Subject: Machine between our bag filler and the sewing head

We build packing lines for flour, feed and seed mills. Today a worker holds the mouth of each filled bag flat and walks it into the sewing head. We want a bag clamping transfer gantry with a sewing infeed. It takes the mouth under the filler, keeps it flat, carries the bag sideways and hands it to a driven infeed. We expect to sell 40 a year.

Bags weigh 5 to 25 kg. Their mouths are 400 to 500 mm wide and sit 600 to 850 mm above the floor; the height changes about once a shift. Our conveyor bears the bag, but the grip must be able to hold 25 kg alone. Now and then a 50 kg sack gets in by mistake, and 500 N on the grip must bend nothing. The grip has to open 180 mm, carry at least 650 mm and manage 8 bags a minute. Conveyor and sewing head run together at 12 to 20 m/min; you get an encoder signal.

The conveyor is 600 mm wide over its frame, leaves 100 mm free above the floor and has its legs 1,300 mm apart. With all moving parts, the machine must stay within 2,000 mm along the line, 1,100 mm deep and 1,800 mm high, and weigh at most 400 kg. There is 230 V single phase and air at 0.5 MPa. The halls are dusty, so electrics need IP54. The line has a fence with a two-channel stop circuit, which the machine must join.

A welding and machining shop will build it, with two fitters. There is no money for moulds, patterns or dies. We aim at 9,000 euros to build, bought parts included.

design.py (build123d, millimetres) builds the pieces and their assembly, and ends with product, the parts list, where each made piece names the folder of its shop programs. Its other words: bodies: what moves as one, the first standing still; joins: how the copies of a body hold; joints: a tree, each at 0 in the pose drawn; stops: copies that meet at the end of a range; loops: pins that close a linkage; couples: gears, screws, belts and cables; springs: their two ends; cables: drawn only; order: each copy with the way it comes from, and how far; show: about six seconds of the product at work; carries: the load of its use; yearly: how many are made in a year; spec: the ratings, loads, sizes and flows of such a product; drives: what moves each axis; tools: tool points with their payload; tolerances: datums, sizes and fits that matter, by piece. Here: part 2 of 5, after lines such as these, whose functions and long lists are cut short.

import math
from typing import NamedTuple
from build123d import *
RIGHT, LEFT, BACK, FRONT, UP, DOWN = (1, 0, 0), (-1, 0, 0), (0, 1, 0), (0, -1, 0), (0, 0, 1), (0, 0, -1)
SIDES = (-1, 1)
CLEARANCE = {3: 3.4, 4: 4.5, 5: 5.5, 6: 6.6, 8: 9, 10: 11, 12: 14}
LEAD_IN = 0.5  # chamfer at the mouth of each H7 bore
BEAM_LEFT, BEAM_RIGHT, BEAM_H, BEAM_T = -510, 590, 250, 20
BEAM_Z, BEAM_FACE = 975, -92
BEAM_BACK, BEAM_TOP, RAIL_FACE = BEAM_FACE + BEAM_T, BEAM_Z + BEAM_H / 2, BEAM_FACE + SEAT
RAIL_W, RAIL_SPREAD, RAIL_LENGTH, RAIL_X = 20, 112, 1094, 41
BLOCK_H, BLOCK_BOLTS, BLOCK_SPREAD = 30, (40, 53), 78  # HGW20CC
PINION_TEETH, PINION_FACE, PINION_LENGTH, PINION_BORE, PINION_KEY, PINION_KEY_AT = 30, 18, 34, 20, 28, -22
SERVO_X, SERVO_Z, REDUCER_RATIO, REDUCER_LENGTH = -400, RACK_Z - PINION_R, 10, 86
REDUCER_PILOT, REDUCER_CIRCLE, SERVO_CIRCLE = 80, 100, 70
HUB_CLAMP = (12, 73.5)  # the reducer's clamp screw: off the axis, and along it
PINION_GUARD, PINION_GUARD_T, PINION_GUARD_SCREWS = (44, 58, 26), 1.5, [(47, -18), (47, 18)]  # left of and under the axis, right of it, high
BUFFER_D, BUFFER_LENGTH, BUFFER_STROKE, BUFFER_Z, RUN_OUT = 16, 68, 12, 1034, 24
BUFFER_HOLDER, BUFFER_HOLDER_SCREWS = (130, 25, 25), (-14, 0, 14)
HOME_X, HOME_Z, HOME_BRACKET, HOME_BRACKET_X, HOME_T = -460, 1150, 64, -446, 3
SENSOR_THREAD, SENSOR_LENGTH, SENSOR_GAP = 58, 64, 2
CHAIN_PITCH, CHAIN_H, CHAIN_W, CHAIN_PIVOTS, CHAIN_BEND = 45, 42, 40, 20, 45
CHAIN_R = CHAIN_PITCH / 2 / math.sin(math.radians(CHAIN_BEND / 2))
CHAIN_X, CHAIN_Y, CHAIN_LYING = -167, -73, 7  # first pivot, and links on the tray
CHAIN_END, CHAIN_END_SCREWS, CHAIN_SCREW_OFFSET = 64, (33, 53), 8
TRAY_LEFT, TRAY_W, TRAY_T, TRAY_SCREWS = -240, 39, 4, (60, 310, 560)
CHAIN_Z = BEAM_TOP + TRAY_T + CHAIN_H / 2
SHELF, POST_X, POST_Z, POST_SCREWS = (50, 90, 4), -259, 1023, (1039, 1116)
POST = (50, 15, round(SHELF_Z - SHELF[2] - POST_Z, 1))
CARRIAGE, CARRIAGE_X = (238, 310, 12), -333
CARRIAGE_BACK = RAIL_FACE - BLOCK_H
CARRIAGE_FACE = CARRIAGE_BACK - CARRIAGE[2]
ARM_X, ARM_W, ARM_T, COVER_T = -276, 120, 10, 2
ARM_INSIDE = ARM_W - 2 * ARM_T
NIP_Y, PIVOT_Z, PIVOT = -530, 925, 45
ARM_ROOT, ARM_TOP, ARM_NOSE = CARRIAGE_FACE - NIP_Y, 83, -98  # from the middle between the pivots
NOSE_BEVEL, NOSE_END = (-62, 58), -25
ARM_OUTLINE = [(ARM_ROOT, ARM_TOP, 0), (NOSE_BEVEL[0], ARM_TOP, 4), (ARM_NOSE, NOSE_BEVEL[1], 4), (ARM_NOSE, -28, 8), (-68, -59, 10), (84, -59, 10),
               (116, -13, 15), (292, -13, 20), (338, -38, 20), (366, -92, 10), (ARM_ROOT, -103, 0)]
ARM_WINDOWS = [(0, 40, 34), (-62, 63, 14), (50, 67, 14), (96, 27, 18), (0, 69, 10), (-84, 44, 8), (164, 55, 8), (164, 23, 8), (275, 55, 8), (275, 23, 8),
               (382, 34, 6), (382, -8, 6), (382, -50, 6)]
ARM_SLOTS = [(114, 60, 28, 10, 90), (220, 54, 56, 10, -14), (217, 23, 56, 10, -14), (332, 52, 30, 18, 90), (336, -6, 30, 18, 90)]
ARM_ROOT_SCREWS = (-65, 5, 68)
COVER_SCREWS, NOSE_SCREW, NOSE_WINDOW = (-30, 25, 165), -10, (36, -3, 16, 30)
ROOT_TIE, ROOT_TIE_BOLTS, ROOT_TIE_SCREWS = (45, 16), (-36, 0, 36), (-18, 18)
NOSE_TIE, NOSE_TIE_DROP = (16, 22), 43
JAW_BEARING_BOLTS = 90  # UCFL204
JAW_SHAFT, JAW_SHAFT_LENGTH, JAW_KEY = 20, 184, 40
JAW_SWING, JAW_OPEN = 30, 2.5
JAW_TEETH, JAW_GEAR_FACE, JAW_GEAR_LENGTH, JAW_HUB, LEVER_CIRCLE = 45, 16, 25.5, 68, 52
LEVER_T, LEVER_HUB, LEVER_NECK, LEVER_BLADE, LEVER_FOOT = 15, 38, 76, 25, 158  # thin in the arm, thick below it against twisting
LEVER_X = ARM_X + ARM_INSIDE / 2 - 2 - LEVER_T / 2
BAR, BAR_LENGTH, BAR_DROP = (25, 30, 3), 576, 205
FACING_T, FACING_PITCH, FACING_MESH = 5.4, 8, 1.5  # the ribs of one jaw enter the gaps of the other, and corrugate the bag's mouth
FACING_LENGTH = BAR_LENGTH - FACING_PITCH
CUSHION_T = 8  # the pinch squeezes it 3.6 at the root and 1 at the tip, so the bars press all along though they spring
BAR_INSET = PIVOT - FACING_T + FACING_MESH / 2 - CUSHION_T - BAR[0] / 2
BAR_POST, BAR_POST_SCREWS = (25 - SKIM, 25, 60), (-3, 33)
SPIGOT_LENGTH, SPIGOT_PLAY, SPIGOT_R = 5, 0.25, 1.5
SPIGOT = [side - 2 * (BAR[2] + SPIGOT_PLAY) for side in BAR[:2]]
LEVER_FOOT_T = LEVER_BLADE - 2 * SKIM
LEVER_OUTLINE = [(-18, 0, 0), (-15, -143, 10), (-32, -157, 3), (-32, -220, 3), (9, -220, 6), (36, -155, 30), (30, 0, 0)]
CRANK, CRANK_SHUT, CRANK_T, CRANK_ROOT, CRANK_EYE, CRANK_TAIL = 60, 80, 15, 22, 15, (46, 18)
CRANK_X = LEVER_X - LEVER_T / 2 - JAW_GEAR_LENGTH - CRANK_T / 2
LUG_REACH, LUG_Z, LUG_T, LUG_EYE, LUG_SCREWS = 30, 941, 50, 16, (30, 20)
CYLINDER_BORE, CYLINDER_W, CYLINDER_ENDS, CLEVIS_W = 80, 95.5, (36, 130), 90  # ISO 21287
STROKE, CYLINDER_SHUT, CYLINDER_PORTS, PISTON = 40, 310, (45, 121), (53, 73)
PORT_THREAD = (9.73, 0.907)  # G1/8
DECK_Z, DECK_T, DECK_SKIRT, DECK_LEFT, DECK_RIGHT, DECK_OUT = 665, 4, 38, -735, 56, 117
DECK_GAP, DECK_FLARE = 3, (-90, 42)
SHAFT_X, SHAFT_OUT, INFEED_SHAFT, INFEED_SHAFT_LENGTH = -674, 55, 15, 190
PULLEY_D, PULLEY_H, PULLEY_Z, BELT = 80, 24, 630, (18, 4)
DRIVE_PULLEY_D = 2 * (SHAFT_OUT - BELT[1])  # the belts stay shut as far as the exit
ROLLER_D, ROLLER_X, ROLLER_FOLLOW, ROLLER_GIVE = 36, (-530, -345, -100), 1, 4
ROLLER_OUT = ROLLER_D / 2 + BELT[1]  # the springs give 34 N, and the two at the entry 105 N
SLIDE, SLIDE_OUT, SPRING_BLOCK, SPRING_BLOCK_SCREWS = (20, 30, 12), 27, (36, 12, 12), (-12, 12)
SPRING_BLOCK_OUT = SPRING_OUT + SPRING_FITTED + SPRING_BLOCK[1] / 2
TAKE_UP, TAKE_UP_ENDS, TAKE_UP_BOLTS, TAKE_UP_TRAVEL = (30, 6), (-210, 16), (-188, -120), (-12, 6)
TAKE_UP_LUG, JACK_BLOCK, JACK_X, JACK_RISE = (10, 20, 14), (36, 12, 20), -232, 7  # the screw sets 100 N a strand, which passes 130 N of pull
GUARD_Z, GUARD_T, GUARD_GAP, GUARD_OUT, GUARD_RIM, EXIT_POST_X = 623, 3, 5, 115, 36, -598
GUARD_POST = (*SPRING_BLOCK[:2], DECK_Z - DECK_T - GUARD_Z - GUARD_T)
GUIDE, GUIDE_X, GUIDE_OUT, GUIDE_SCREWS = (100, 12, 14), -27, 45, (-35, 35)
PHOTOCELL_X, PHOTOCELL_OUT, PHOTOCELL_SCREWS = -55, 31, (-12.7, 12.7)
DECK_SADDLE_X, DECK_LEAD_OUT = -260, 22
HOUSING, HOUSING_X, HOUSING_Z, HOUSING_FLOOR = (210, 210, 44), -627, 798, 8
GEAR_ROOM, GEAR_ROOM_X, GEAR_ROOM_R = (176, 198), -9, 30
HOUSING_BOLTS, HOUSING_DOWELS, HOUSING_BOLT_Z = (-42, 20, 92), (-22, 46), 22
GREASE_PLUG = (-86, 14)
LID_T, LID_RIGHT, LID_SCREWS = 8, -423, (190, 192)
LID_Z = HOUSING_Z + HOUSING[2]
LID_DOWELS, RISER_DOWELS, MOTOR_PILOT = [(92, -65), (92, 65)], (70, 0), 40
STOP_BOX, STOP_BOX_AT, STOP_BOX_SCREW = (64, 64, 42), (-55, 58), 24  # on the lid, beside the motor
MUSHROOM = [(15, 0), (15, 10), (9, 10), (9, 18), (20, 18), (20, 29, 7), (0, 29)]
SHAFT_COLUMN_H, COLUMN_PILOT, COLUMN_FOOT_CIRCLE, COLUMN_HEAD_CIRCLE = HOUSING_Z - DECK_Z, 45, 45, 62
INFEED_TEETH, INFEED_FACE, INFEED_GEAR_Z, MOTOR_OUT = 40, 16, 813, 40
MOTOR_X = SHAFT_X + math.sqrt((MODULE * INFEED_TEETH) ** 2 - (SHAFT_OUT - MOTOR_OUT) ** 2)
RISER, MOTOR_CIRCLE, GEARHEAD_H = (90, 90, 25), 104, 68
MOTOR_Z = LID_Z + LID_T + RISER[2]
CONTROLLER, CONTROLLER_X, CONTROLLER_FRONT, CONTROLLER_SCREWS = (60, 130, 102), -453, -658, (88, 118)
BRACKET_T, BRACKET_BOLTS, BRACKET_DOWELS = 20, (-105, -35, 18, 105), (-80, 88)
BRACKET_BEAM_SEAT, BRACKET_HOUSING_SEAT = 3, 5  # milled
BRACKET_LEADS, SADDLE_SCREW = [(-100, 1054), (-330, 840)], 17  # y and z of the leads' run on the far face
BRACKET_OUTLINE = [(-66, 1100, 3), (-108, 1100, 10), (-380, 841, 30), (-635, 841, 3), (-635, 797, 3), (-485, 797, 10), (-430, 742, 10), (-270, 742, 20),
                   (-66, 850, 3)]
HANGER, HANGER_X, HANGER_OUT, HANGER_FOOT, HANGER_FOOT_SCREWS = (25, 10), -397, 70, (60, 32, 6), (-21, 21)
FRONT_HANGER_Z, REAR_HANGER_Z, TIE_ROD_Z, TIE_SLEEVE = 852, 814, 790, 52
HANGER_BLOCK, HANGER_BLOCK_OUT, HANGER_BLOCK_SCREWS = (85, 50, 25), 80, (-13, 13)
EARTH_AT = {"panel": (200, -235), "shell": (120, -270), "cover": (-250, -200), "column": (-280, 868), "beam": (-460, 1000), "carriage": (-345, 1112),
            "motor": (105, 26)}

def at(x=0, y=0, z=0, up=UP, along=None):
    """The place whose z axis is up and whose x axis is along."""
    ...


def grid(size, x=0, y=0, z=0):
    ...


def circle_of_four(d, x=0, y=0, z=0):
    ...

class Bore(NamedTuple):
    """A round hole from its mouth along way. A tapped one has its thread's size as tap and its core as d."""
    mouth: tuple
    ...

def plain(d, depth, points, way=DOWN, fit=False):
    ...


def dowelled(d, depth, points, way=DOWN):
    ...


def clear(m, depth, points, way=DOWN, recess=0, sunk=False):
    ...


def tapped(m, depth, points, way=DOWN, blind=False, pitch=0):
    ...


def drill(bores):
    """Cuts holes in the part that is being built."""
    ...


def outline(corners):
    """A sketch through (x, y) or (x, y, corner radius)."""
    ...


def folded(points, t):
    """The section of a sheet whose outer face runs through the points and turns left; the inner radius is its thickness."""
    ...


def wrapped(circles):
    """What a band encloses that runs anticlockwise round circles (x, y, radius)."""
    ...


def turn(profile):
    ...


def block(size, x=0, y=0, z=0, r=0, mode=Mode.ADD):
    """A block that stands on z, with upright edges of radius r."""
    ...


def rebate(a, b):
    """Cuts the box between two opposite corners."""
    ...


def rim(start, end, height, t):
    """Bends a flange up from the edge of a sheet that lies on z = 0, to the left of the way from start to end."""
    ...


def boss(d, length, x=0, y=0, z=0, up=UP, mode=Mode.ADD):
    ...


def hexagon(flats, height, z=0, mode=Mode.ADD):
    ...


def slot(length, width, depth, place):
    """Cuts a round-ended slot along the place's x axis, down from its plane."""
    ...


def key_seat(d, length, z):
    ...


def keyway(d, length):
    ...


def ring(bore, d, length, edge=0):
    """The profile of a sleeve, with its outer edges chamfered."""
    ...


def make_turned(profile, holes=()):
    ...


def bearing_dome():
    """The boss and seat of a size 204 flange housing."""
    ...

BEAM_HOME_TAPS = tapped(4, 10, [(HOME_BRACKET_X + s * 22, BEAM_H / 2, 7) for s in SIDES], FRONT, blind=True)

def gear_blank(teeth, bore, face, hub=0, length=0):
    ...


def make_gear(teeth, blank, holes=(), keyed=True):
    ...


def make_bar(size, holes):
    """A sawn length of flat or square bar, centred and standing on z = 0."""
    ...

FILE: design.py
TRAY_HOLES = (clear(4, TRAY_T, [(x, BEAM_T / 2, TRAY_T) for x in TRAY_SCREWS], sunk=True)
              + clear(4, TRAY_T, [(CHAIN_X - x, CHAIN_Y - CHAIN_SCREW_OFFSET - BEAM_FACE, TRAY_T) for x in CHAIN_END_SCREWS]))


def make_chain_tray():
    with BuildPart() as piece:
        block((BEAM_RIGHT - TRAY_LEFT, TRAY_W, TRAY_T), (BEAM_RIGHT + TRAY_LEFT) / 2, TRAY_W / 2, r=2)
        drill(TRAY_HOLES)
    return piece.part


SENSOR_BRACKET_HOLES = clear(4, HOME_T, [(b.mouth[0] - HOME_BRACKET_X, BEAM_T - b.mouth[2], HOME_T) for b in BEAM_HOME_TAPS])


def make_sensor_bracket():
    """A Z of sheet; the origin is on the beam's upper front edge."""
    top, reach, t = HOME_Z - BEAM_TOP, CARRIAGE_BACK - CARRIAGE[2] / 2 - BEAM_FACE, HOME_T
    section = outline([(BEAM_T, 0), (BEAM_T, t), (t, t, t), (t, top, 2 * t), (reach - 13, top), (reach - 13, top - t), (0, top - t, t), (0, 0, 2 * t)])
    with BuildPart() as piece:
        extrude(Plane.YZ * section, HOME_BRACKET / 2, both=True)
        slot(HOME_BRACKET - 14, 12.5, t, at(0, reach, top))
        drill(SENSOR_BRACKET_HOLES)
    return piece.part


def make_proximity_sensor():
    """z = 0 is the sensing face."""
    return make_turned([(0, 0), (6, 0), (6, SENSOR_THREAD), (4, SENSOR_THREAD + 1), (4, SENSOR_LENGTH), (0, SENSOR_LENGTH)])


def on_carriage(x, z, face=CARRIAGE[2]):
    return x - CARRIAGE_X, z - BEAM_Z, face


CARRIAGE_BLOCK_HOLES = clear(6, CARRIAGE[2], [p for x, y, _ in grid((2 * BLOCK_SPREAD, 2 * RAIL_SPREAD)) for p in grid(BLOCK_BOLTS, x, y, CARRIAGE[2])],
                             recess=6.5)
CARRIAGE_ARM_HOLES = clear(6, CARRIAGE[2], [on_carriage(ARM_X + s * (ARM_W - ARM_T) / 2, PIVOT_Z + z, 0) for s in SIDES for z in ARM_ROOT_SCREWS]
                           + [on_carriage(ARM_X + x, PIVOT_Z + ARM_TOP - ROOT_TIE[1] / 2, 0) for x in ROOT_TIE_SCREWS]
                           + grid(LUG_SCREWS, *on_carriage(CRANK_X, LUG_Z, 0)), UP, recess=6.5)
CARRIAGE_REDUCER_TAPS = tapped(6, CARRIAGE[2], circle_of_four(REDUCER_CIRCLE, *on_carriage(SERVO_X, SERVO_Z)))
CARRIAGE_POST_TAPS = tapped(6, CARRIAGE[2], [on_carriage(POST_X, z) for z in POST_SCREWS])
SENSOR_BOX_AT = (-358, 868)
CARRIAGE_BOX_TAPS = tapped(4, CARRIAGE[2], grid((0, 56), *on_carriage(*SENSOR_BOX_AT)))
CARRIAGE_GUARD_TAPS = tapped(4, CARRIAGE[2], [on_carriage(SERVO_X + x, SERVO_Z + z, 0) for x, z in PINION_GUARD_SCREWS], UP)
CARRIAGE_EARTH_TAP = tapped(5, CARRIAGE[2], [on_carriage(*EARTH_AT["carriage"], 0)], UP)
CARRIAGE_BUFFER_TAPS = tapped(6, CARRIAGE[2], [on_carriage(CARRIAGE_X + x, BUFFER_Z, 0) for x in BUFFER_HOLDER_SCREWS], UP)
CARRIAGE_HOLES = (CARRIAGE_BLOCK_HOLES + CARRIAGE_ARM_HOLES + CARRIAGE_REDUCER_TAPS + CARRIAGE_POST_TAPS + CARRIAGE_BOX_TAPS
                  + CARRIAGE_GUARD_TAPS + CARRIAGE_EARTH_TAP + CARRIAGE_BUFFER_TAPS
                  + plain(REDUCER_PILOT, CARRIAGE[2], [on_carriage(SERVO_X, SERVO_Z)], fit=True))


def make_carriage_plate():
    with BuildPart() as piece:
        block(CARRIAGE, r=3)
        drill(CARRIAGE_HOLES)
    return piece.part


REDUCER_TAPS = tapped(5, 10, circle_of_four(SERVO_CIRCLE, z=REDUCER_LENGTH), blind=True)


def make_reducer_case():
    with BuildPart() as piece:
        boss(REDUCER_PILOT - 0.04, 3, z=-3)
        block((90, 90, 10), r=7)
        boss(74, 52, z=10)
        block((62, 62, REDUCER_LENGTH - 62), z=62, r=4)
        boss(25.1, REDUCER_LENGTH + 3, z=-3, mode=Mode.SUBTRACT)
        boss(46, 20, z=REDUCER_LENGTH - 20, mode=Mode.SUBTRACT)
        boss(50, 4, z=REDUCER_LENGTH - 4, mode=Mode.SUBTRACT)
        boss(10, 31, HUB_CLAMP[0], 0, HUB_CLAMP[1], BACK, Mode.SUBTRACT)
        drill(clear(6, 10, circle_of_four(REDUCER_CIRCLE, z=10)) + REDUCER_TAPS)
    return piece.part


def make_reducer_output():
    with BuildPart() as piece:
        turn([(0, -39), (9.5, -39), (9.99, -38.5), (9.99, -5), (12.5, -5), (12.5, 40), (0, 40)])
        key_seat(PINION_BORE, PINION_KEY, PINION_KEY_AT)
    return piece.part


HUB_CLAMP_HOLE = clear(5, 18, [(HUB_CLAMP[0], 18, HUB_CLAMP[1])], FRONT, recess=13)
HUB_CLAMP_TAP = tapped(5, 15, [(HUB_CLAMP[0], -0.75, HUB_CLAMP[1])], FRONT)


def make_reducer_input():
    """The sun gear's slit clamping hub."""
    with BuildPart() as piece:
        boss(25, 40, z=40.5)
        boss(36, 14, z=HUB_CLAMP[1] - 7)
        boss(14, 26, z=54.5, mode=Mode.SUBTRACT)
        block((20, 1.5, 26), 10, z=54.5, mode=Mode.SUBTRACT)
        drill(HUB_CLAMP_HOLE + HUB_CLAMP_TAP)
    return piece.part


def make_servo_stator():
    with BuildPart() as piece:
        block((60, 60, 86), r=4)
        for x, y, _ in grid((52, 52)):
            block((14, 14, 78), x, y, 8, r=4, mode=Mode.SUBTRACT)
        boss(49.97, 3, z=-3)
        block((18, 10, 20), 0, 34, 62, r=2)
        boss(14.1, 83, z=-3, mode=Mode.SUBTRACT)
        boss(32.6, 62, z=12, mode=Mode.SUBTRACT)
        drill(clear(5, 8, circle_of_four(SERVO_CIRCLE, z=8)))
    return piece.part


def make_servo_encoder():
    with BuildPart() as piece:
        turn([(0, 0), (29.5, 0), (29.5, 26, 6), (0, 26)])
        block((16, 10, 16), 0, 32, 2, r=2)
    return piece.part


def make_servo_rotor():
    return make_turned([(0, -30), (7, -30), (7, 12.2), (16, 12.2), (16, 73.8), (7, 73.8), (7, 79), (0, 79)])


# ---------------------------------------------------------------- Cable chain

def chain_pivots(travel=0):
    def path(s, bend):
        turned = min(max(s - bend, 0), math.pi * CHAIN_R)
        return CHAIN_X + min(s, bend) + CHAIN_R * math.sin(turned / CHAIN_R) - max(s - bend - turned, 0), CHAIN_Z + CHAIN_R * (1 - math.cos(turned / CHAIN_R))

    bend = CHAIN_LYING * CHAIN_PITCH + travel / 2
    for _ in range(6):
        s, pivots = 0, [path(0, bend)]
        while len(pivots) < CHAIN_PIVOTS:
            for _ in range(8):
                s += CHAIN_PITCH - math.dist(path(s, bend), pivots[-1])
            pivots.append(path(s, bend))
        bend += (CHAIN_X - CHAIN_PITCH + travel - pivots[-1][0]) / 2
    return pivots


def chain_headings(travel=0):
    pivots = chain_pivots(travel)
    return [math.degrees(math.atan2(abs(b[1] - a[1]), b[0] - a[0])) for a, b in zip(pivots, pivots[1:])]


def chain_bends(travel=0):
    headings = chain_headings(travel)
    return [b - a for a, b in zip([0] + headings, headings)]


def chain_cheeks(eye, end, outer, relief=None):
    """A pair of side plates from a round eye to a square end, hollowed for the next link's eye."""
    with BuildSketch() as cheek:
        with Locations(((eye + end) / 2, 0)):
            Rectangle(abs(end - eye), CHAIN_H)
        with Locations((eye, 0)):
            Circle(CHAIN_H / 2)
            Circle(6 if outer else 6.1, mode=Mode.SUBTRACT)
        if relief is not None:
            with Locations((relief, 0)):
                Circle(CHAIN_H / 2 + 0.4, mode=Mode.SUBTRACT)
    for s in SIDES:
        extrude(Pos(0, 0, s * (CHAIN_W / 2 - (1.7 if outer else 5.3))) * cheek.sketch, 1.7, both=True)


def make_chain_link():
    with BuildPart() as piece:
        chain_cheeks(0, CHAIN_PITCH - 12, False, CHAIN_PITCH)
        chain_cheeks(CHAIN_PITCH, 12, True, 0)
        with GridLocations(0, CHAIN_H - 4, 1, 2), Locations((CHAIN_PITCH / 2, 0)):
            Box(18, 4, CHAIN_W)
    return piece.part


def make_chain_end(way):
    """The fixed (-1) or the moving (1) end bracket, with its pivot at the origin."""
    with BuildPart() as piece:
        chain_cheeks(0, way * CHAIN_END, way < 0)
        with Locations((way * (CHAIN_END + 24) / 2, way * (CHAIN_H / 2 - 2))):
            Box(CHAIN_END - 24, 4, CHAIN_W)
        drill(clear(4, 4, [(way * x, way * (CHAIN_H / 2 - 4), CHAIN_SCREW_OFFSET) for x in CHAIN_END_SCREWS], (0, way, 0)))
    return piece.part


def make_chain_pin():
    return make_turned([(0, 0), (6, 0), (6, 7), (7, 7), (6.5, 7.6), (0, 7.6)])


POST_HOLES = clear(6, POST[1], [(0, -POST[1] / 2, z - POST_Z) for z in POST_SCREWS], BACK, recess=6.5)
SHELF_Y = CARRIAGE_FACE - POST[1] + SHELF[1] / 2
SHELF_TAPS = tapped(4, SHELF[2], [(CHAIN_X - CHAIN_PITCH - x - POST_X, CHAIN_Y - CHAIN_SCREW_OFFSET - SHELF_Y, SHELF[2]) for x in CHAIN_END_SCREWS])


def make_chain_post():
    return make_bar(POST, POST_HOLES)


def make_chain_shelf():
    return make_bar(SHELF, SHELF_TAPS)


# ---------------------------------------------------------------- Gripper

ARM_BEARING_TAPS = tapped(10, ARM_T, grid((2 * PIVOT, JAW_BEARING_BOLTS), z=ARM_T / 2))
ARM_HOLES = (ARM_BEARING_TAPS + plain(26, ARM_T, grid((2 * PIVOT, 0), z=ARM_T / 2)) + clear(8, ARM_T, [(0, -NOSE_TIE_DROP, ARM_T / 2)])
             + [Bore((x, y, ARM_T / 2), DOWN, d, ARM_T) for x, y, d in ARM_WINDOWS]
             + tapped(6, 17, [(ARM_ROOT, y, 0) for y in ARM_ROOT_SCREWS], LEFT, blind=True)
             + tapped(4, 8, [(x, ARM_TOP, 0) for x in COVER_SCREWS], FRONT, blind=True) + tapped(4, 8, [(ARM_NOSE, NOSE_SCREW, 0)], RIGHT, blind=True))


def make_arm_side():
    with BuildPart() as piece:
        extrude(outline(ARM_OUTLINE), ARM_T / 2, both=True)
        for x, y, length, width, angle in ARM_SLOTS:
            slot(length, width, ARM_T, at(x, y, ARM_T / 2) * Rot(0, 0, angle))
        drill(ARM_HOLES)
    return piece.part


COVER_SCREW_HOLES = (clear(4, COVER_T, [(s * (ARM_W - ARM_T) / 2, y, ARM_TOP + COVER_T) for s in SIDES for y in COVER_SCREWS])
                     + clear(4, COVER_T, [(s * (ARM_W - ARM_T) / 2, ARM_NOSE - COVER_T, NOSE_SCREW) for s in SIDES], BACK))
COVER_BOLT_HOLES = clear(6, COVER_T, [(x, ARM_ROOT - ROOT_TIE[0] + 12, ARM_TOP + COVER_T) for x in ROOT_TIE_BOLTS])
COVER_HOSE_HOLES = plain(14.5, COVER_T, [(28, y, ARM_TOP + COVER_T) for y in (128, 168)])


def make_arm_cover():
    top, nose = ARM_TOP + COVER_T, ARM_NOSE - COVER_T
    section = folded([(ARM_ROOT - 1, top), (NOSE_BEVEL[0] - 1, top), (nose, NOSE_BEVEL[1] + 1.5), (nose, NOSE_END)], COVER_T)
    x, z, width, height = NOSE_WINDOW
    with BuildPart() as piece:
        extrude(Plane.YZ * section, ARM_W / 2, both=True)
        with Locations((x, nose, z)):
            Box(width, 2 * COVER_T, height, mode=Mode.SUBTRACT)
        drill(COVER_SCREW_HOLES + COVER_BOLT_HOLES + COVER_HOSE_HOLES)
    return piece.part


ROOT_TIE_HOLES = (tapped(6, ROOT_TIE[1], [(x, 12 - ROOT_TIE[0] / 2, ROOT_TIE[1]) for x in ROOT_TIE_BOLTS])
                  + tapped(6, 17, [(x, ROOT_TIE[0] / 2, ROOT_TIE[1] / 2) for x in ROOT_TIE_SCREWS], FRONT, blind=True))
NOSE_TIE_END_TAPS = [b for s in SIDES for b in tapped(8, 14, [(s * ARM_INSIDE / 2, 0, NOSE_TIE[1] / 2)], (-s, 0, 0), blind=True)]
NOSE_TIE_HOLES = NOSE_TIE_END_TAPS + tapped(8, NOSE_TIE[1], [(CRANK_X - ARM_X, 0, NOSE_TIE[1])])


def make_root_tie():
    return make_bar((ARM_INSIDE - 2, *ROOT_TIE), ROOT_TIE_HOLES)


def make_nose_tie():
    return make_bar((ARM_INSIDE, *NOSE_TIE), NOSE_TIE_HOLES)  # carries the opening stop


def make_jaw_bearing_housing():
    ear = JAW_BEARING_BOLTS / 2
    with BuildPart() as piece:
        extrude(wrapped([(0, -ear, 11.5), (0, 0, 31), (0, ear, 11.5), (0, 0, 31)]), 11)
        bearing_dome()
        drill(plain(12, 11, grid((0, JAW_BEARING_BOLTS), z=11)))
    return piece.part


JAW_SHAFT_PROFILE = ring(0, JAW_SHAFT - 0.02, JAW_SHAFT_LENGTH, 1)
JAW_KEY_AT = LEVER_X - (LEVER_T + JAW_KEY + 1) / 2 - ARM_X + JAW_SHAFT_LENGTH / 2  # the key runs right through gear and crank


def make_pivot_shaft():
    with BuildPart() as piece:
        turn(JAW_SHAFT_PROFILE)
        key_seat(JAW_SHAFT, JAW_KEY, JAW_KEY_AT)
    return piece.part


JAW_GEAR_BLANK = gear_blank(JAW_TEETH, JAW_SHAFT, JAW_GEAR_FACE, JAW_HUB, JAW_GEAR_LENGTH)
JAW_GEAR_SET_TAP = tapped(6, 22, [(JAW_HUB / 2, 0, JAW_GEAR_LENGTH - 5)], LEFT)
JAW_GEAR_HOLES = clear(8, JAW_GEAR_LENGTH, circle_of_four(LEVER_CIRCLE, z=JAW_GEAR_LENGTH))  # four screws clamp crank, gear and lever for 390 N m


def make_lever_gear():
    return make_gear(JAW_TEETH, JAW_GEAR_BLANK, JAW_GEAR_SET_TAP + JAW_GEAR_HOLES)


LEVER_HOLES = (plain(JAW_SHAFT, LEVER_T, [(0, 0, LEVER_T / 2)], fit=True) + tapped(8, LEVER_T, circle_of_four(LEVER_CIRCLE, z=LEVER_T / 2))
               + clear(8, LEVER_FOOT_T, [(-BAR_INSET, z - BAR_DROP, LEVER_FOOT_T / 2) for z in BAR_POST_SCREWS]))


def lever_blank():
    with BuildPart() as piece:
        with BuildSketch() as plan:
            add(outline(LEVER_OUTLINE))
            Circle(LEVER_HUB)
            fillet([v for v in plan.vertices() if -LEVER_HUB < v.Y < -1], 12)
        extrude(amount=LEVER_BLADE / 2, both=True)
    return piece.part


def make_jaw_lever():
    """As it hangs when shut; x points away from the bag."""
    with BuildPart() as piece:
        add(lever_blank())
        for s in SIDES:
            rebate((-PIVOT, -LEVER_NECK, s * LEVER_T / 2), (PIVOT, PIVOT, s * LEVER_BLADE))
            rebate((-PIVOT, -LEVER_FOOT, s * LEVER_FOOT_T / 2), (PIVOT, -BAR_DROP - BAR[1], s * LEVER_BLADE))
        drill(LEVER_HOLES)
    return piece.part


BAR_POST_TAPS = tapped(8, 15, [(-BAR_POST[0] / 2, 0, z + BAR[1] / 2) for z in BAR_POST_SCREWS], RIGHT, blind=True)


def make_bar_post():
    """Its spigot centres the bar and backs their seam: the tube's end is bevelled, butt-welded right through all round, and ground flush."""
    with BuildPart() as piece:
        block(BAR_POST)
        with BuildSketch(at(BAR_POST[0] / 2, 0, BAR[1] / 2, RIGHT)):
            RectangleRounded(*SPIGOT, SPIGOT_R)
        extrude(amount=SPIGOT_LENGTH)
        chamfer(piece.faces().sort_by(Axis.X)[-1].edges(), LEAD_IN)
        drill(BAR_POST_TAPS)
    return piece.part


def make_jaw_bar():
    w, h, wall = BAR
    with BuildPart() as piece:
        with BuildSketch(Plane.YZ):
            RectangleRounded(w, h, wall + 1)
            RectangleRounded(w - 2 * wall, h - 2 * wall, 1, mode=Mode.SUBTRACT)
        extrude(amount=BAR_LENGTH)
    return piece.part


def make_jaw_cushion():
    with BuildPart() as piece:
        block((FACING_LENGTH, CUSHION_T, BAR[1]), FACING_LENGTH / 2, CUSHION_T / 2, -BAR[1] / 2)
    return piece.part


def make_jaw_facing():
    """Its ribs point toward +y."""
    rib = [(-2.8, 2.2), (-1.6, FACING_T), (1.6, FACING_T), (2.8, 2.2)]
    ribs = [((k + 0.5) * FACING_PITCH + x, y) for k in range(FACING_LENGTH // FACING_PITCH) for x, y in rib]
    with BuildPart() as piece:
        extrude(outline([(0, 0), (0, 2.2), *ribs, (FACING_LENGTH, 2.2), (FACING_LENGTH, 0)]), BAR[1] / 2, both=True)
    return piece.part


CRANK_PIN = polar(CRANK, CRANK_SHUT)  # square to the rod when the bars meet
CRANK_SCREW_HOLES = clear(8, CRANK_T, circle_of_four(LEVER_CIRCLE, z=CRANK_T))
CRANK_HOLES = plain(JAW_SHAFT, CRANK_T, [(0, 0, CRANK_T)], fit=True) + plain(18, CRANK_T, [(*CRANK_PIN, CRANK_T)], fit=True) + CRANK_SCREW_HOLES


def make_crank():
    """As it stands when shut; the tail lies level on the stop screw when the jaws are fully open."""
    with BuildPart() as piece:
        with BuildSketch() as plan:
            add(wrapped([(0, 0, CRANK_ROOT), (*CRANK_PIN, CRANK_EYE)]))
            SlotCenterPoint(polar(CRANK_TAIL[0] / 2, 180 - JAW_SWING), (0, 0), CRANK_TAIL[1])
            Circle(JAW_HUB / 2)
            fillet([v for v in plan.vertices() if v.Y > 1 and math.isclose(math.hypot(v.X, v.Y), JAW_HUB / 2, abs_tol=0.01)], 6.5)
        extrude(amount=CRANK_T)
        drill(CRANK_HOLES)
        keyway(JAW_SHAFT, CRANK_T)
    return piece.part


LUG_HOLES = plain(16, LUG_T, [(0, 0, LUG_T / 2)], fit=True) + tapped(6, 17, [(LUG_REACH, y, z) for z, y, _ in grid(LUG_SCREWS)], LEFT, blind=True)


def make_cylinder_lug():
    with BuildPart() as piece:
        block((LUG_REACH + LUG_EYE, 2 * LUG_EYE, LUG_T), (LUG_REACH - LUG_EYE) / 2, 0, -LUG_T / 2)
        drill(LUG_HOLES)
    return piece.part


CYLINDER_PORT_TAPS = tapped(PORT_THREAD[0], 8, [(0, -CYLINDER_W / 2, z) for z in CYLINDER_PORTS], BACK, pitch=PORT_THREAD[1])
ROD_THREAD = (CYLINDER_SHUT - 72, CYLINDER_SHUT - 40)


def make_cylinder_barrel():
    """From the rear clevis pin along z."""
    rear, front = CYLINDER_ENDS
    with BuildPart() as piece:
        boss(2 * LUG_EYE, CLEVIS_W, x=-CLEVIS_W / 2, up=RIGHT)
        block((CLEVIS_W, 2 * LUG_EYE, rear))
        block((LUG_T + 0.6, 40, 42), z=-20, mode=Mode.SUBTRACT)
        block((CLEVIS_W, CLEVIS_W, 10), z=rear - 10, r=8)
        block((CYLINDER_W, CYLINDER_W, front - rear), z=rear, r=10)
        boss(CYLINDER_BORE, STROKE + PISTON[1] - PISTON[0], z=PISTON[0], mode=Mode.SUBTRACT)
        boss(26, front - rear - 10, z=rear + 5, mode=Mode.SUBTRACT)
        boss(20.1, 5, z=front - 5, mode=Mode.SUBTRACT)
        drill(plain(16, CLEVIS_W, [(CLEVIS_W / 2, 0, 0)], LEFT) + CYLINDER_PORT_TAPS)
        drill(plain(6, 38, [b.mouth for b in CYLINDER_PORT_TAPS], BACK))
    return piece.part


def make_cylinder_rod():
    """With its piston, fully in."""
    (rear, front), (shoulder, tip), r = PISTON, ROD_THREAD, CYLINDER_BORE / 2 - 0.05
    return make_turned([(0, rear), (r, rear), (r, front), (10, front), (10, shoulder), (8, shoulder), (8, tip), (0, tip)])


def make_rod_clevis():
    """ISO 8140, M16x1.5, with its pin at the origin."""
    with BuildPart() as piece:
        block((32, 32, 63), z=-44)
        chamfer(piece.edges().group_by(Axis.Z)[-1].filter_by(Axis.X), 8)
        boss(26, 20, z=-64)
        block((16, 32, 51), z=-32, mode=Mode.SUBTRACT)
        drill(plain(16, 32, [(16, 0, 0)], LEFT) + plain(16, 32, [(0, 0, -32)]))
    return piece.part


def make_clevis_pin(d, groove, grip):
    r = d / 2 - 0.02
    tip = [(0, -4), (r - 0.5, -4), (r, -3.5), (r, -1.2), (groove / 2, -1.2), (groove / 2, -0.1), (r, -0.1)]
    return make_turned([(q, z - grip) for q, z in tip] + [(r, 0), (r + 2, 0), (r + 2, 2.5), (0, 2.5)])


def make_port_elbow():
    """Its 8 mm push-in socket points along x."""
    with BuildPart() as piece:
        boss(PORT_THREAD[0], 6, z=-6)
        boss(15, 17)
        boss(13, 22, 0, 0, 9, RIGHT)
        boss(6, 17, z=-6, mode=Mode.SUBTRACT)
        boss(5.5, 22, 0, 0, 9, RIGHT, mode=Mode.SUBTRACT)
    return piece.part


def make_flow_control():
    """Stands in the arm's cover, with a push-in socket at each end and its needle along x."""
    with BuildPart() as piece:
        hexagon(17, 5)
        boss(14, 42, z=-16)
        boss(8, 16, 0, 0, 13, RIGHT)
        boss(6, 42, z=-16, mode=Mode.SUBTRACT)
    return piece.part


def make_reed_switch():
    with BuildPart() as piece:
        block((6, 5, 24), r=1)
    return piece.part


def make_sensor_box():
    with BuildPart() as piece:
        block((24, 68, 14), r=4)
        for y in (0, 15):
            boss(10, 8, 0, y, 14)
        drill(clear(4, 14, grid((0, 56), z=14)))
    return piece.part


# ---------------------------------------------------------------- Infeed

def on_bracket(y, z, face=BRACKET_T):
    return y - BEAM_FACE, z - BEAM_Z, face


HANGER_BLOCK_Z = LID_Z - HANGER_BLOCK[2]
BRACKET_BEAM_HOLES = clear(8, BRACKET_T - BRACKET_BEAM_SEAT, [(BEAM_T / 2, y, 0) for y in BRACKET_BOLTS], UP)
BRACKET_DOWEL_HOLES = (plain(8, BRACKET_T - BRACKET_BEAM_SEAT, [(BEAM_T / 2, y, BRACKET_T - BRACKET_BEAM_SEAT) for y in BRACKET_DOWELS], fit=True)
                       + plain(8, BRACKET_T - BRACKET_HOUSING_SEAT,
                               [on_bracket(NIP_Y + y, HOUSING_Z + HOUSING_BOLT_Z, BRACKET_HOUSING_SEAT) for y in HOUSING_DOWELS], UP, fit=True))
BRACKET_CLAMPING_HOLES = clear(8, BRACKET_T, [on_bracket(y, z) for y, z in ((-150, 900), (-290, 830))])
BRACKET_SEAT_EDGES = (NIP_Y + HOUSING[1] / 2 + 2 - BEAM_FACE, -0.5)
BRACKET_HOUSING_HOLES = clear(8, BRACKET_T, [on_bracket(NIP_Y + y, HOUSING_Z + HOUSING_BOLT_Z) for y in HOUSING_BOLTS])
BRACKET_HANGER_HOLES = clear(6, BRACKET_T - BRACKET_HOUSING_SEAT,
                             [on_bracket(NIP_Y - HANGER_BLOCK_OUT + y, HANGER_BLOCK_Z + 10, BRACKET_HOUSING_SEAT) for y in HANGER_BLOCK_SCREWS]
                             + [on_bracket(NIP_Y + HANGER_OUT, REAR_HANGER_Z, BRACKET_HOUSING_SEAT)], UP, sunk=True)
LEAD_RUN = Edge.make_line(*[on_bracket(y, z - 3, 0) for y, z in BRACKET_LEADS])
SADDLES = [at(*(LEAD_RUN @ k), up=DOWN, along=tuple(LEAD_RUN % k)) for k in (0.15, 0.85)]
BRACKET_SADDLE_TAPS = tapped(4, BRACKET_T, [tuple((saddle * Pos(0, SADDLE_SCREW)).position) for saddle in SADDLES], UP)
BRACKET_HOLES = BRACKET_BEAM_HOLES + BRACKET_HOUSING_HOLES + BRACKET_HANGER_HOLES + BRACKET_SADDLE_TAPS + BRACKET_DOWEL_HOLES + BRACKET_CLAMPING_HOLES


def bracket_blank():
    with BuildPart() as piece:
        extrude(outline([(y - BEAM_FACE, z - BEAM_Z, r) for y, z, r in BRACKET_OUTLINE]), BRACKET_T)
    return piece.part


def make_infeed_bracket():
    with BuildPart() as piece:
        add(bracket_blank())
        rebate((BRACKET_SEAT_EDGES[0], 0, 0), (BRACKET_SEAT_EDGES[0] - BEAM_H, -BEAM_H, BRACKET_HOUSING_SEAT))
        rebate((BRACKET_SEAT_EDGES[1], -BEAM_H, BRACKET_T), (2 * BEAM_T, BEAM_H, BRACKET_T - BRACKET_BEAM_SEAT))
        drill(BRACKET_HOLES)
    return piece.part


def make_cable_saddle():
    with BuildPart() as piece:
        block((12, 37, 10), y=4.5, r=3)
        block((12, 22, 7.5), mode=Mode.SUBTRACT)
        drill(clear(4, 10, [(0, SADDLE_SCREW, 10)]))
    return piece.part


HOUSING_COLUMN_HOLES = clear(6, HOUSING_FLOOR, [p for s in SIDES for p in circle_of_four(COLUMN_HEAD_CIRCLE, SHAFT_X - HOUSING_X, s * SHAFT_OUT, 0)], UP)
HOUSING_LID_TAPS = tapped(5, 12, grid(LID_SCREWS, z=HOUSING[2]), blind=True)
HOUSING_LID_DOWEL_HOLES = dowelled(6, 11, [(x, y, HOUSING[2]) for x, y in LID_DOWELS])
HOUSING_DOWEL_HOLES = dowelled(8, 14, [(HOUSING[0] / 2, y, HOUSING_BOLT_Z) for y in HOUSING_DOWELS], LEFT)
GREASE_TAP = tapped(8, 18, [(GREASE_PLUG[0], -HOUSING[1] / 2, GREASE_PLUG[1])], BACK)
HOUSING_HOLES = (HOUSING_COLUMN_HOLES + HOUSING_LID_TAPS + plain(COLUMN_PILOT, HOUSING_FLOOR, grid((0, 2 * SHAFT_OUT), SHAFT_X - HOUSING_X), UP, fit=True)
                 + plain(INFEED_SHAFT, HOUSING_FLOOR, [(MOTOR_X - HOUSING_X, MOTOR_OUT, 0)], UP, fit=True)
                 + HOUSING_LID_DOWEL_HOLES + HOUSING_DOWEL_HOLES + GREASE_TAP
                 + tapped(8, 18, [(HOUSING[0] / 2, y, HOUSING_BOLT_Z) for y in HOUSING_BOLTS], LEFT, blind=True))


def make_gear_housing():
    with BuildPart() as piece:
        block(HOUSING, r=4)
        block((*GEAR_ROOM, HOUSING[2]), GEAR_ROOM_X, 0, HOUSING_FLOOR, GEAR_ROOM_R, Mode.SUBTRACT)
        drill(HOUSING_HOLES)
    return piece.part


LID_MOTOR_TAPS = tapped(6, LID_T, circle_of_four(MOTOR_CIRCLE, MOTOR_X - HOUSING_X, -MOTOR_OUT, LID_T))
LID_CONTROLLER_HOLES = clear(4, LID_T, [(CONTROLLER_X - HOUSING_X, CONTROLLER_FRONT + y - NIP_Y, 0) for y in CONTROLLER_SCREWS], UP)

LID_STOP_TAPS = tapped(4, LID_T, [(STOP_BOX_AT[0] + s * STOP_BOX_SCREW, STOP_BOX_AT[1] + s * STOP_BOX_SCREW, LID_T) for s in SIDES])
LID_RISER_DOWEL_HOLES = plain(6, LID_T, grid(RISER_DOWELS, MOTOR_X - HOUSING_X, -MOTOR_OUT, LID_T), fit=True)
LID_HOLES = (LID_MOTOR_TAPS + LID_CONTROLLER_HOLES + LID_STOP_TAPS + LID_RISER_DOWEL_HOLES + clear(5, LID_T, grid(LID_SCREWS, z=LID_T))
             + plain(6, LID_T, [(x, y, LID_T) for x, y in LID_DOWELS], fit=True) + plain(24, LID_T, [(MOTOR_X - HOUSING_X, -MOTOR_OUT, LID_T)]))


def make_housing_lid():
    length = LID_RIGHT - HOUSING_X + HOUSING[0] / 2
    with BuildPart() as piece:
        block((length, HOUSING[1], LID_T), (length - HOUSING[0]) / 2, r=4)
        drill(LID_HOLES)
    return piece.part


RISER_HOLES = (clear(6, RISER[2], circle_of_four(MOTOR_CIRCLE, z=RISER[2])) + plain(MOTOR_PILOT, RISER[2], [(0, 0, RISER[2])], fit=True)
               + plain(6, RISER[2], grid(RISER_DOWELS, z=RISER[2]), fit=True))
MOTOR_EARTH_TAP = tapped(5, 11, [(44, *EARTH_AT["motor"])], LEFT, blind=True)


def make_motor_riser():
    return make_bar(RISER, RISER_HOLES)


def make_infeed_motor():
    """A right-angle gearhead on z = 0, with its motor along y."""
    with BuildPart() as piece:
        block((90, 90, GEARHEAD_H), r=5)
        with BuildSketch(at(0, 45, 26, BACK)):
            RectangleRounded(88, 88, 12)
        extrude(amount=85)
        boss(82, 18, 0, 130, 26, BACK)
        block((36, 40, 10), -20, 70, 70, r=3)
        boss(46, 2, z=GEARHEAD_H)
        boss(MOTOR_PILOT - 0.03, 4, z=-4)
        boss(20.1, 64, z=-4, mode=Mode.SUBTRACT)
        boss(60.6, 20.4, z=19.8, mode=Mode.SUBTRACT)
        drill(clear(6, GEARHEAD_H, circle_of_four(MOTOR_CIRCLE, z=GEARHEAD_H), recess=11) + MOTOR_EARTH_TAP)
    return piece.part


MOTOR_SHAFT_END = INFEED_GEAR_Z + 0.5 - MOTOR_Z
MOTOR_SHAFT_TAP = tapped(5, 12, [(0, 0, MOTOR_SHAFT_END)], UP, blind=True)


def make_infeed_motor_output():
    end, shoulder, r = MOTOR_SHAFT_END, INFEED_GEAR_Z + INFEED_FACE - MOTOR_Z, INFEED_SHAFT / 2 - 0.01
    with BuildPart() as piece:
        turn([(0, end), (r, end), (r, shoulder), (10, shoulder), (10, 20), (30, 20), (30, 40), (10, 40), (10, 59), (0, 59)])
        key_seat(INFEED_SHAFT, INFEED_KEY, end + INFEED_KEYS_AT[0])
        drill(MOTOR_SHAFT_TAP)
    return piece.part


CONTROLLER_TAPS = tapped(4, 8, [(0, y, 0) for y in CONTROLLER_SCREWS], UP, blind=True)


def make_controller_case():
    w, depth, h = CONTROLLER
    with BuildPart() as piece:
        block(CONTROLLER, y=depth / 2)
        fillet(piece.edges().filter_by(Axis.Y), 2)
        for y in (12, depth - 12):
            boss(7, 1.5, 12, y, h)
        drill(CONTROLLER_TAPS)
    return piece.part


def make_controller_panel():
    """With its display, keys, screws and side switch; z points to the operator."""
    w, _, h = CONTROLLER
    with BuildPart() as piece:
        block((w, h, 4), r=2)
        block((18, 28, 4), -w / 2 - 8, 26, r=2)
        block((42, 14, 1), 0, 26, 3, mode=Mode.SUBTRACT)
        for x, y in [(-15, 9), (0, 9), (15, 9), (-15, -4), (15, -4)]:
            block((9, 7, 1.5), x, y, 4, r=2)
        for s in SIDES:
            boss(6, 1.5, 0, s * 44, 4)
    return piece.part


def make_controller_knob():
    return make_turned([(0, 0), (10, 0), (10, 3), (8, 3), (7, 15, 1.5), (0, 15)])


STOP_BOX_HOLES = clear(4, STOP_BOX[2], [(s * STOP_BOX_SCREW, s * STOP_BOX_SCREW, STOP_BOX[2]) for s in SIDES], recess=STOP_BOX[2] - 8)


def make_stop_box():
    with BuildPart() as piece:
        block(STOP_BOX, r=5)
        turn([(r, z + STOP_BOX[2], *edge) for r, z, *edge in [(0, 0), *MUSHROOM]])
        boss(15, 14, 0, STOP_BOX[1] / 2, STOP_BOX[2] / 2, BACK)
        drill(STOP_BOX_HOLES)
    return piece.part


INFEED_GEAR_BLANK = gear_blank(INFEED_TEETH, INFEED_SHAFT, INFEED_FACE)
IDLER_GEAR_BLANK = gear_blank(INFEED_TEETH, 18, INFEED_FACE)


def make_infeed_gear():
    return make_gear(INFEED_TEETH, INFEED_GEAR_BLANK)


def make_idler_gear():
    return make_gear(INFEED_TEETH, IDLER_GEAR_BLANK, keyed=False)


# From the housing's underside
STUD_SEAT = INFEED_GEAR_Z - HOUSING_Z - 0.1
STUD_TOP = STUD_SEAT + INFEED_FACE + 0.4
GEAR_STUD = [(0, 0.5), (7, 0.5), (7.49, 1), (7.49, HOUSING_FLOOR), (12, HOUSING_FLOOR), (12, STUD_SEAT), (7.47, STUD_SEAT), (7.47, STUD_TOP - 0.5),
             (7, STUD_TOP), (0, STUD_TOP)]
GEAR_STUD_TAPS = tapped(5, STUD_TOP / 2, [(0, 0, STUD_TOP)]) + tapped(5, STUD_TOP / 2 - 0.5, [(0, 0, 0.5)], UP)


def make_gear_stud():
    return make_turned(GEAR_STUD, GEAR_STUD_TAPS)


def shaft_column(waist):
    """Two 6202 seats inside the given outer steps; the upper bearing floats."""
    top, pilot = SHAFT_COLUMN_H + 4, COLUMN_PILOT / 2 - 0.02
    return [(18, 0), (27.5, 0), *waist, (40, SHAFT_COLUMN_H), (pilot, SHAFT_COLUMN_H), (pilot, top - 0.5), (pilot - 0.5, top),
            (18, top), (17.5, top - 0.5), (17.5, top - 11.6), (12.5, top - 11.6), (12.5, 11.1), (17.5, 11.1), (17.5, 0.5)]


FRONT_SHAFT_COLUMN = shaft_column([(27.5, 33), (36, 33), (37.5, 34.5), (37.5, 106), (31, 106), (31, 113), (40, 113)])
REAR_SHAFT_COLUMN = shaft_column([(27.5, 42), (39, 42), (40, 43)])
SHAFT_COLUMN_FOOT_TAPS = tapped(5, 11, circle_of_four(COLUMN_FOOT_CIRCLE), UP, blind=True)
SHAFT_COLUMN_HEAD_TAPS = tapped(6, 14, circle_of_four(COLUMN_HEAD_CIRCLE, z=SHAFT_COLUMN_H), blind=True)
SHAFT_COLUMN_TAPS = SHAFT_COLUMN_FOOT_TAPS + SHAFT_COLUMN_HEAD_TAPS


def make_front_shaft_column():
    return make_turned(FRONT_SHAFT_COLUMN, SHAFT_COLUMN_TAPS)


def make_rear_shaft_column():
    return make_turned(REAR_SHAFT_COLUMN, SHAFT_COLUMN_TAPS)


SHAFT_END = [(0, 0), (7, 0), (7.48, 0.5), (7.48, 25), (7.505, 26), (7.505, 37.5), (10, 37.5)]  # hub seat h7, bearing seat k5
INFEED_SHAFT_PROFILE = SHAFT_END + [(r, INFEED_SHAFT_LENGTH - z) for r, z in SHAFT_END[::-1]]
INFEED_SHAFT_TAPS = tapped(5, 12, [(0, 0, 0)], UP, blind=True) + tapped(5, 12, [(0, 0, INFEED_SHAFT_LENGTH)], blind=True)
INFEED_KEY, INFEED_KEYS_AT = 12, (8, INFEED_SHAFT_LENGTH - 8)


def make_infeed_shaft():
    with BuildPart() as piece:
        turn(INFEED_SHAFT_PROFILE)
        for z in INFEED_KEYS_AT:
            key_seat(INFEED_SHAFT, INFEED_KEY, z)
        drill(INFEED_SHAFT_TAPS)
    return piece.part


def flanged(d):
    """The rim of a pulley or roller, from its underside up."""
    r = d / 2
    return [(r + 2, 0), (r + 2, 2.5), (r, 2.5), (r, PULLEY_H - 2.5), (r + 2, PULLEY_H - 2.5), (r + 2, PULLEY_H)]


# Under the decks
SHAFT_SPACER = ring(15.5, 21, 11, 0.3)
DRIVE_PULLEY = [(14, 0), *flanged(DRIVE_PULLEY_D), (8, PULLEY_H), (7.5, PULLEY_H - 0.5), (7.5, 8), (14, 8)]
IDLER_PULLEY = [(14.5, 0), *flanged(PULLEY_D), (14.5, PULLEY_H), (13.99, PULLEY_H - 0.5), (13.99, 15.9), (12, 15.9), (12, 12), (13.99, 12), (13.99, 0.5)]  # 6001 seats, N7
IDLER_AXLE = [(0, 1), (8, 1), (8, 4), (5.99, 4), (5.99, 24.2), (5.5, 24.7), (0, 24.7)]
IDLER_AXLE_TAP = tapped(6, 12, [(0, 0, 24.7)], blind=True)
IDLER_SPACER = ring(12.2, 16, 4, 0.3)
ROLLER = [(5, 0), *flanged(ROLLER_D), (5, PULLEY_H)]
AXLE_TOP = DECK_Z - PULLEY_Z + 0.1
ROLLER_AXLE = [(0, -3), (4.4, -3), (4.9, -2.5), (4.9, -1.3), (4, -1.3), (4, -0.2), (4.9, -0.2), (4.9, PULLEY_H + 0.3), (9, PULLEY_H + 0.3),
               (9, AXLE_TOP - DECK_T - 0.4), (5, AXLE_TOP - DECK_T - 0.4), (5, AXLE_TOP), (0, AXLE_TOP)]
ROLLER_AXLE_TAP = tapped(6, 10, [(0, 0, AXLE_TOP)], blind=True)


def make_shaft_spacer():
    return make_turned(SHAFT_SPACER)


def make_drive_pulley():
    with BuildPart() as piece:
        turn(DRIVE_PULLEY)
        keyway(INFEED_SHAFT, PULLEY_H)
    return piece.part


def make_idler_pulley():
    return make_turned(IDLER_PULLEY)


def make_idler_axle():
    return make_turned(IDLER_AXLE, IDLER_AXLE_TAP)


def make_idler_spacer():
    return make_turned(IDLER_SPACER)


def make_pressure_roller():
    return make_turned(ROLLER)


def make_roller_axle():
    return make_turned(ROLLER_AXLE, ROLLER_AXLE_TAP)


def make_infeed_belt():
    wheels = [(SHAFT_X, SHAFT_OUT, DRIVE_PULLEY_D / 2), (ROLLER_X[-1], ROLLER_OUT, ROLLER_D / 2), (0, SHAFT_OUT, PULLEY_D / 2)]
    with BuildPart() as piece:
        extrude(wrapped([(x, y, r + BELT[1]) for x, y, r in wheels]), BELT[0] / 2, both=True)
        extrude(wrapped(wheels), BELT[0] / 2, both=True, mode=Mode.SUBTRACT)
    return piece.part


def deck_holes(side):
    holes = (plain(28, DECK_T, [(SHAFT_X, side * SHAFT_OUT, 0)]) + clear(5, DECK_T, circle_of_four(COLUMN_FOOT_CIRCLE, SHAFT_X, side * SHAFT_OUT))
             + clear(5, DECK_T, [(x + dx, side * SPRING_BLOCK_OUT, 0) for x in (*ROLLER_X, EXIT_POST_X) for dx in SPRING_BLOCK_SCREWS])
             + clear(5, DECK_T, [(JACK_X, side * SHAFT_OUT + y, 0) for y in SPRING_BLOCK_SCREWS])
             + plain(5, DECK_T, [(DECK_RIGHT, side * HANGER_OUT, -24)], LEFT)
             + clear(6, DECK_T, [(HANGER_X + x, side * HANGER_OUT, 0) for x in HANGER_FOOT_SCREWS]))
    if side < 0:
        holes += tapped(4, DECK_T, [(DECK_SADDLE_X, -DECK_LEAD_OUT - SADDLE_SCREW, 0)])
        holes += tapped(3, DECK_T, [(GUIDE_X + x, -GUIDE_OUT, 0) for x in GUIDE_SCREWS])
        holes += tapped(3, DECK_T, [(PHOTOCELL_X + x, -PHOTOCELL_OUT, 0) for x in PHOTOCELL_SCREWS])
    return holes


def make_deck(side):
    """The origin is on the nip, level with the top, between the entry pulleys."""
    bend = 2 * DECK_T
    left, right, out = DECK_LEFT + bend, DECK_RIGHT - bend, DECK_OUT - bend
    plan = [(left, DECK_GAP), (DECK_FLARE[0], DECK_GAP), (right, DECK_FLARE[1]), (right, out), (left, out)]
    skirt = folded([(bend, -DECK_SKIRT), (bend, 0), (-bend, 0)], DECK_T)
    end_from, end_to = DECK_FLARE[1] + 2, out - 2
    with BuildPart() as piece:
        extrude(outline([(x, side * y) for x, y in plan]), -DECK_T)
        extrude(at((left + right) / 2, side * out, 0, (side, 0, 0), (0, side, 0)) * skirt, (right - left) / 2 - 2, both=True)
        for x, way in ((left, -1), (right, 1)):
            extrude(at(x, side * (end_from + end_to) / 2, 0, (0, -way, 0), (way, 0, 0)) * skirt, (end_to - end_from) / 2, both=True)
        for x in ROLLER_X:
            slot(ROLLER_GIVE + 2 * ROLLER_FOLLOW + 10, 10.5, DECK_T, at(x, side * (ROLLER_OUT + ROLLER_GIVE / 2 - ROLLER_FOLLOW), along=BACK))
        for x in TAKE_UP_BOLTS:
            slot(TAKE_UP_TRAVEL[1] - TAKE_UP_TRAVEL[0] + 6, CLEARANCE[6], DECK_T, at(x + sum(TAKE_UP_TRAVEL) / 2, side * SHAFT_OUT))
        drill(deck_holes(side))
    return piece.part


def make_front_deck():
    return make_deck(-1)


def make_rear_deck():
    return make_deck(1)


def guard_holes(side):
    return clear(5, GUARD_T, [(x, side * SPRING_BLOCK_OUT, 0) for x in (*ROLLER_X, EXIT_POST_X)], UP)


def make_belt_guard(side):
    """Closes a deck from below and at its exit, but for the bag's slot."""
    left, right, out = DECK_LEFT + 2 * GUARD_T, DECK_RIGHT - 2 * DECK_T, GUARD_OUT
    plan = [(left, GUARD_GAP), (DECK_FLARE[0], GUARD_GAP), (right, DECK_FLARE[1]), (right, out), (left, out)]
    with BuildPart() as piece:
        extrude(outline([(x, side * y) for x, y in plan]), GUARD_T)
        rim(*[(left, side * y) for y in (DECK_FLARE[1], GUARD_GAP + 0.5)][::side], GUARD_RIM, GUARD_T)
        drill(guard_holes(side))
    return piece.part


def make_front_belt_guard():
    return make_belt_guard(-1)


def make_rear_belt_guard():
    return make_belt_guard(1)


GUARD_POST_FOOT_TAP = tapped(5, 10, [(0, 0, 0)], UP, blind=True)
GUARD_POST_HEAD_TAPS = tapped(5, 11, [(x, 0, GUARD_POST[2]) for x in SPRING_BLOCK_SCREWS], blind=True)
GUARD_POST_TAPS = GUARD_POST_FOOT_TAP + GUARD_POST_HEAD_TAPS


def make_guard_post():
    return make_bar(GUARD_POST, GUARD_POST_TAPS)


TAKE_UP_X = sum(TAKE_UP_ENDS) / 2
TAKE_UP_SIZE = (TAKE_UP_ENDS[1] - TAKE_UP_ENDS[0], *TAKE_UP)
TAKE_UP_TAPS = tapped(6, TAKE_UP[1], [(x - TAKE_UP_X, 0, TAKE_UP[1]) for x in TAKE_UP_BOLTS])
TAKE_UP_AXLE_HOLE = clear(6, TAKE_UP[1], [(-TAKE_UP_X, 0, TAKE_UP[1])], sunk=True)
JACK_TAP = tapped(6, JACK_BLOCK[1], [(0, JACK_BLOCK[1] / 2, JACK_RISE)], FRONT)
JACK_BLOCK_HEAD_TAPS = tapped(5, 11, [(x, 0, JACK_BLOCK[2]) for x in SPRING_BLOCK_SCREWS], blind=True)
SLIDE_AXLE_HOLE = clear(6, SLIDE[2], [(0, ROLLER_OUT - SLIDE_OUT, SLIDE[2])])
SLIDE_GUIDE_TAP = tapped(6, 10, [(0, SLIDE[1] / 2, SLIDE[2] / 2)], FRONT, blind=True)
SPRING_BLOCK_FOOT_HOLES = clear(5, SPRING_BLOCK[2], [(x, 0, SPRING_BLOCK[2]) for x in SPRING_BLOCK_SCREWS])
SPRING_BLOCK_GUIDE_HOLE = plain(6.5, SPRING_BLOCK[1], [(0, SPRING_BLOCK[1] / 2, SLIDE[2] / 2 + 0.1)], FRONT)
GUIDE_HOLES = clear(3, GUIDE[2], [(x, 0, GUIDE[2]) for x in GUIDE_SCREWS], recess=5.5)


def make_take_up_bar():
    return make_bar(TAKE_UP_SIZE, TAKE_UP_TAPS + TAKE_UP_AXLE_HOLE)


def make_take_up_lug():
    with BuildPart() as piece:
        block(TAKE_UP_LUG)
    return piece.part
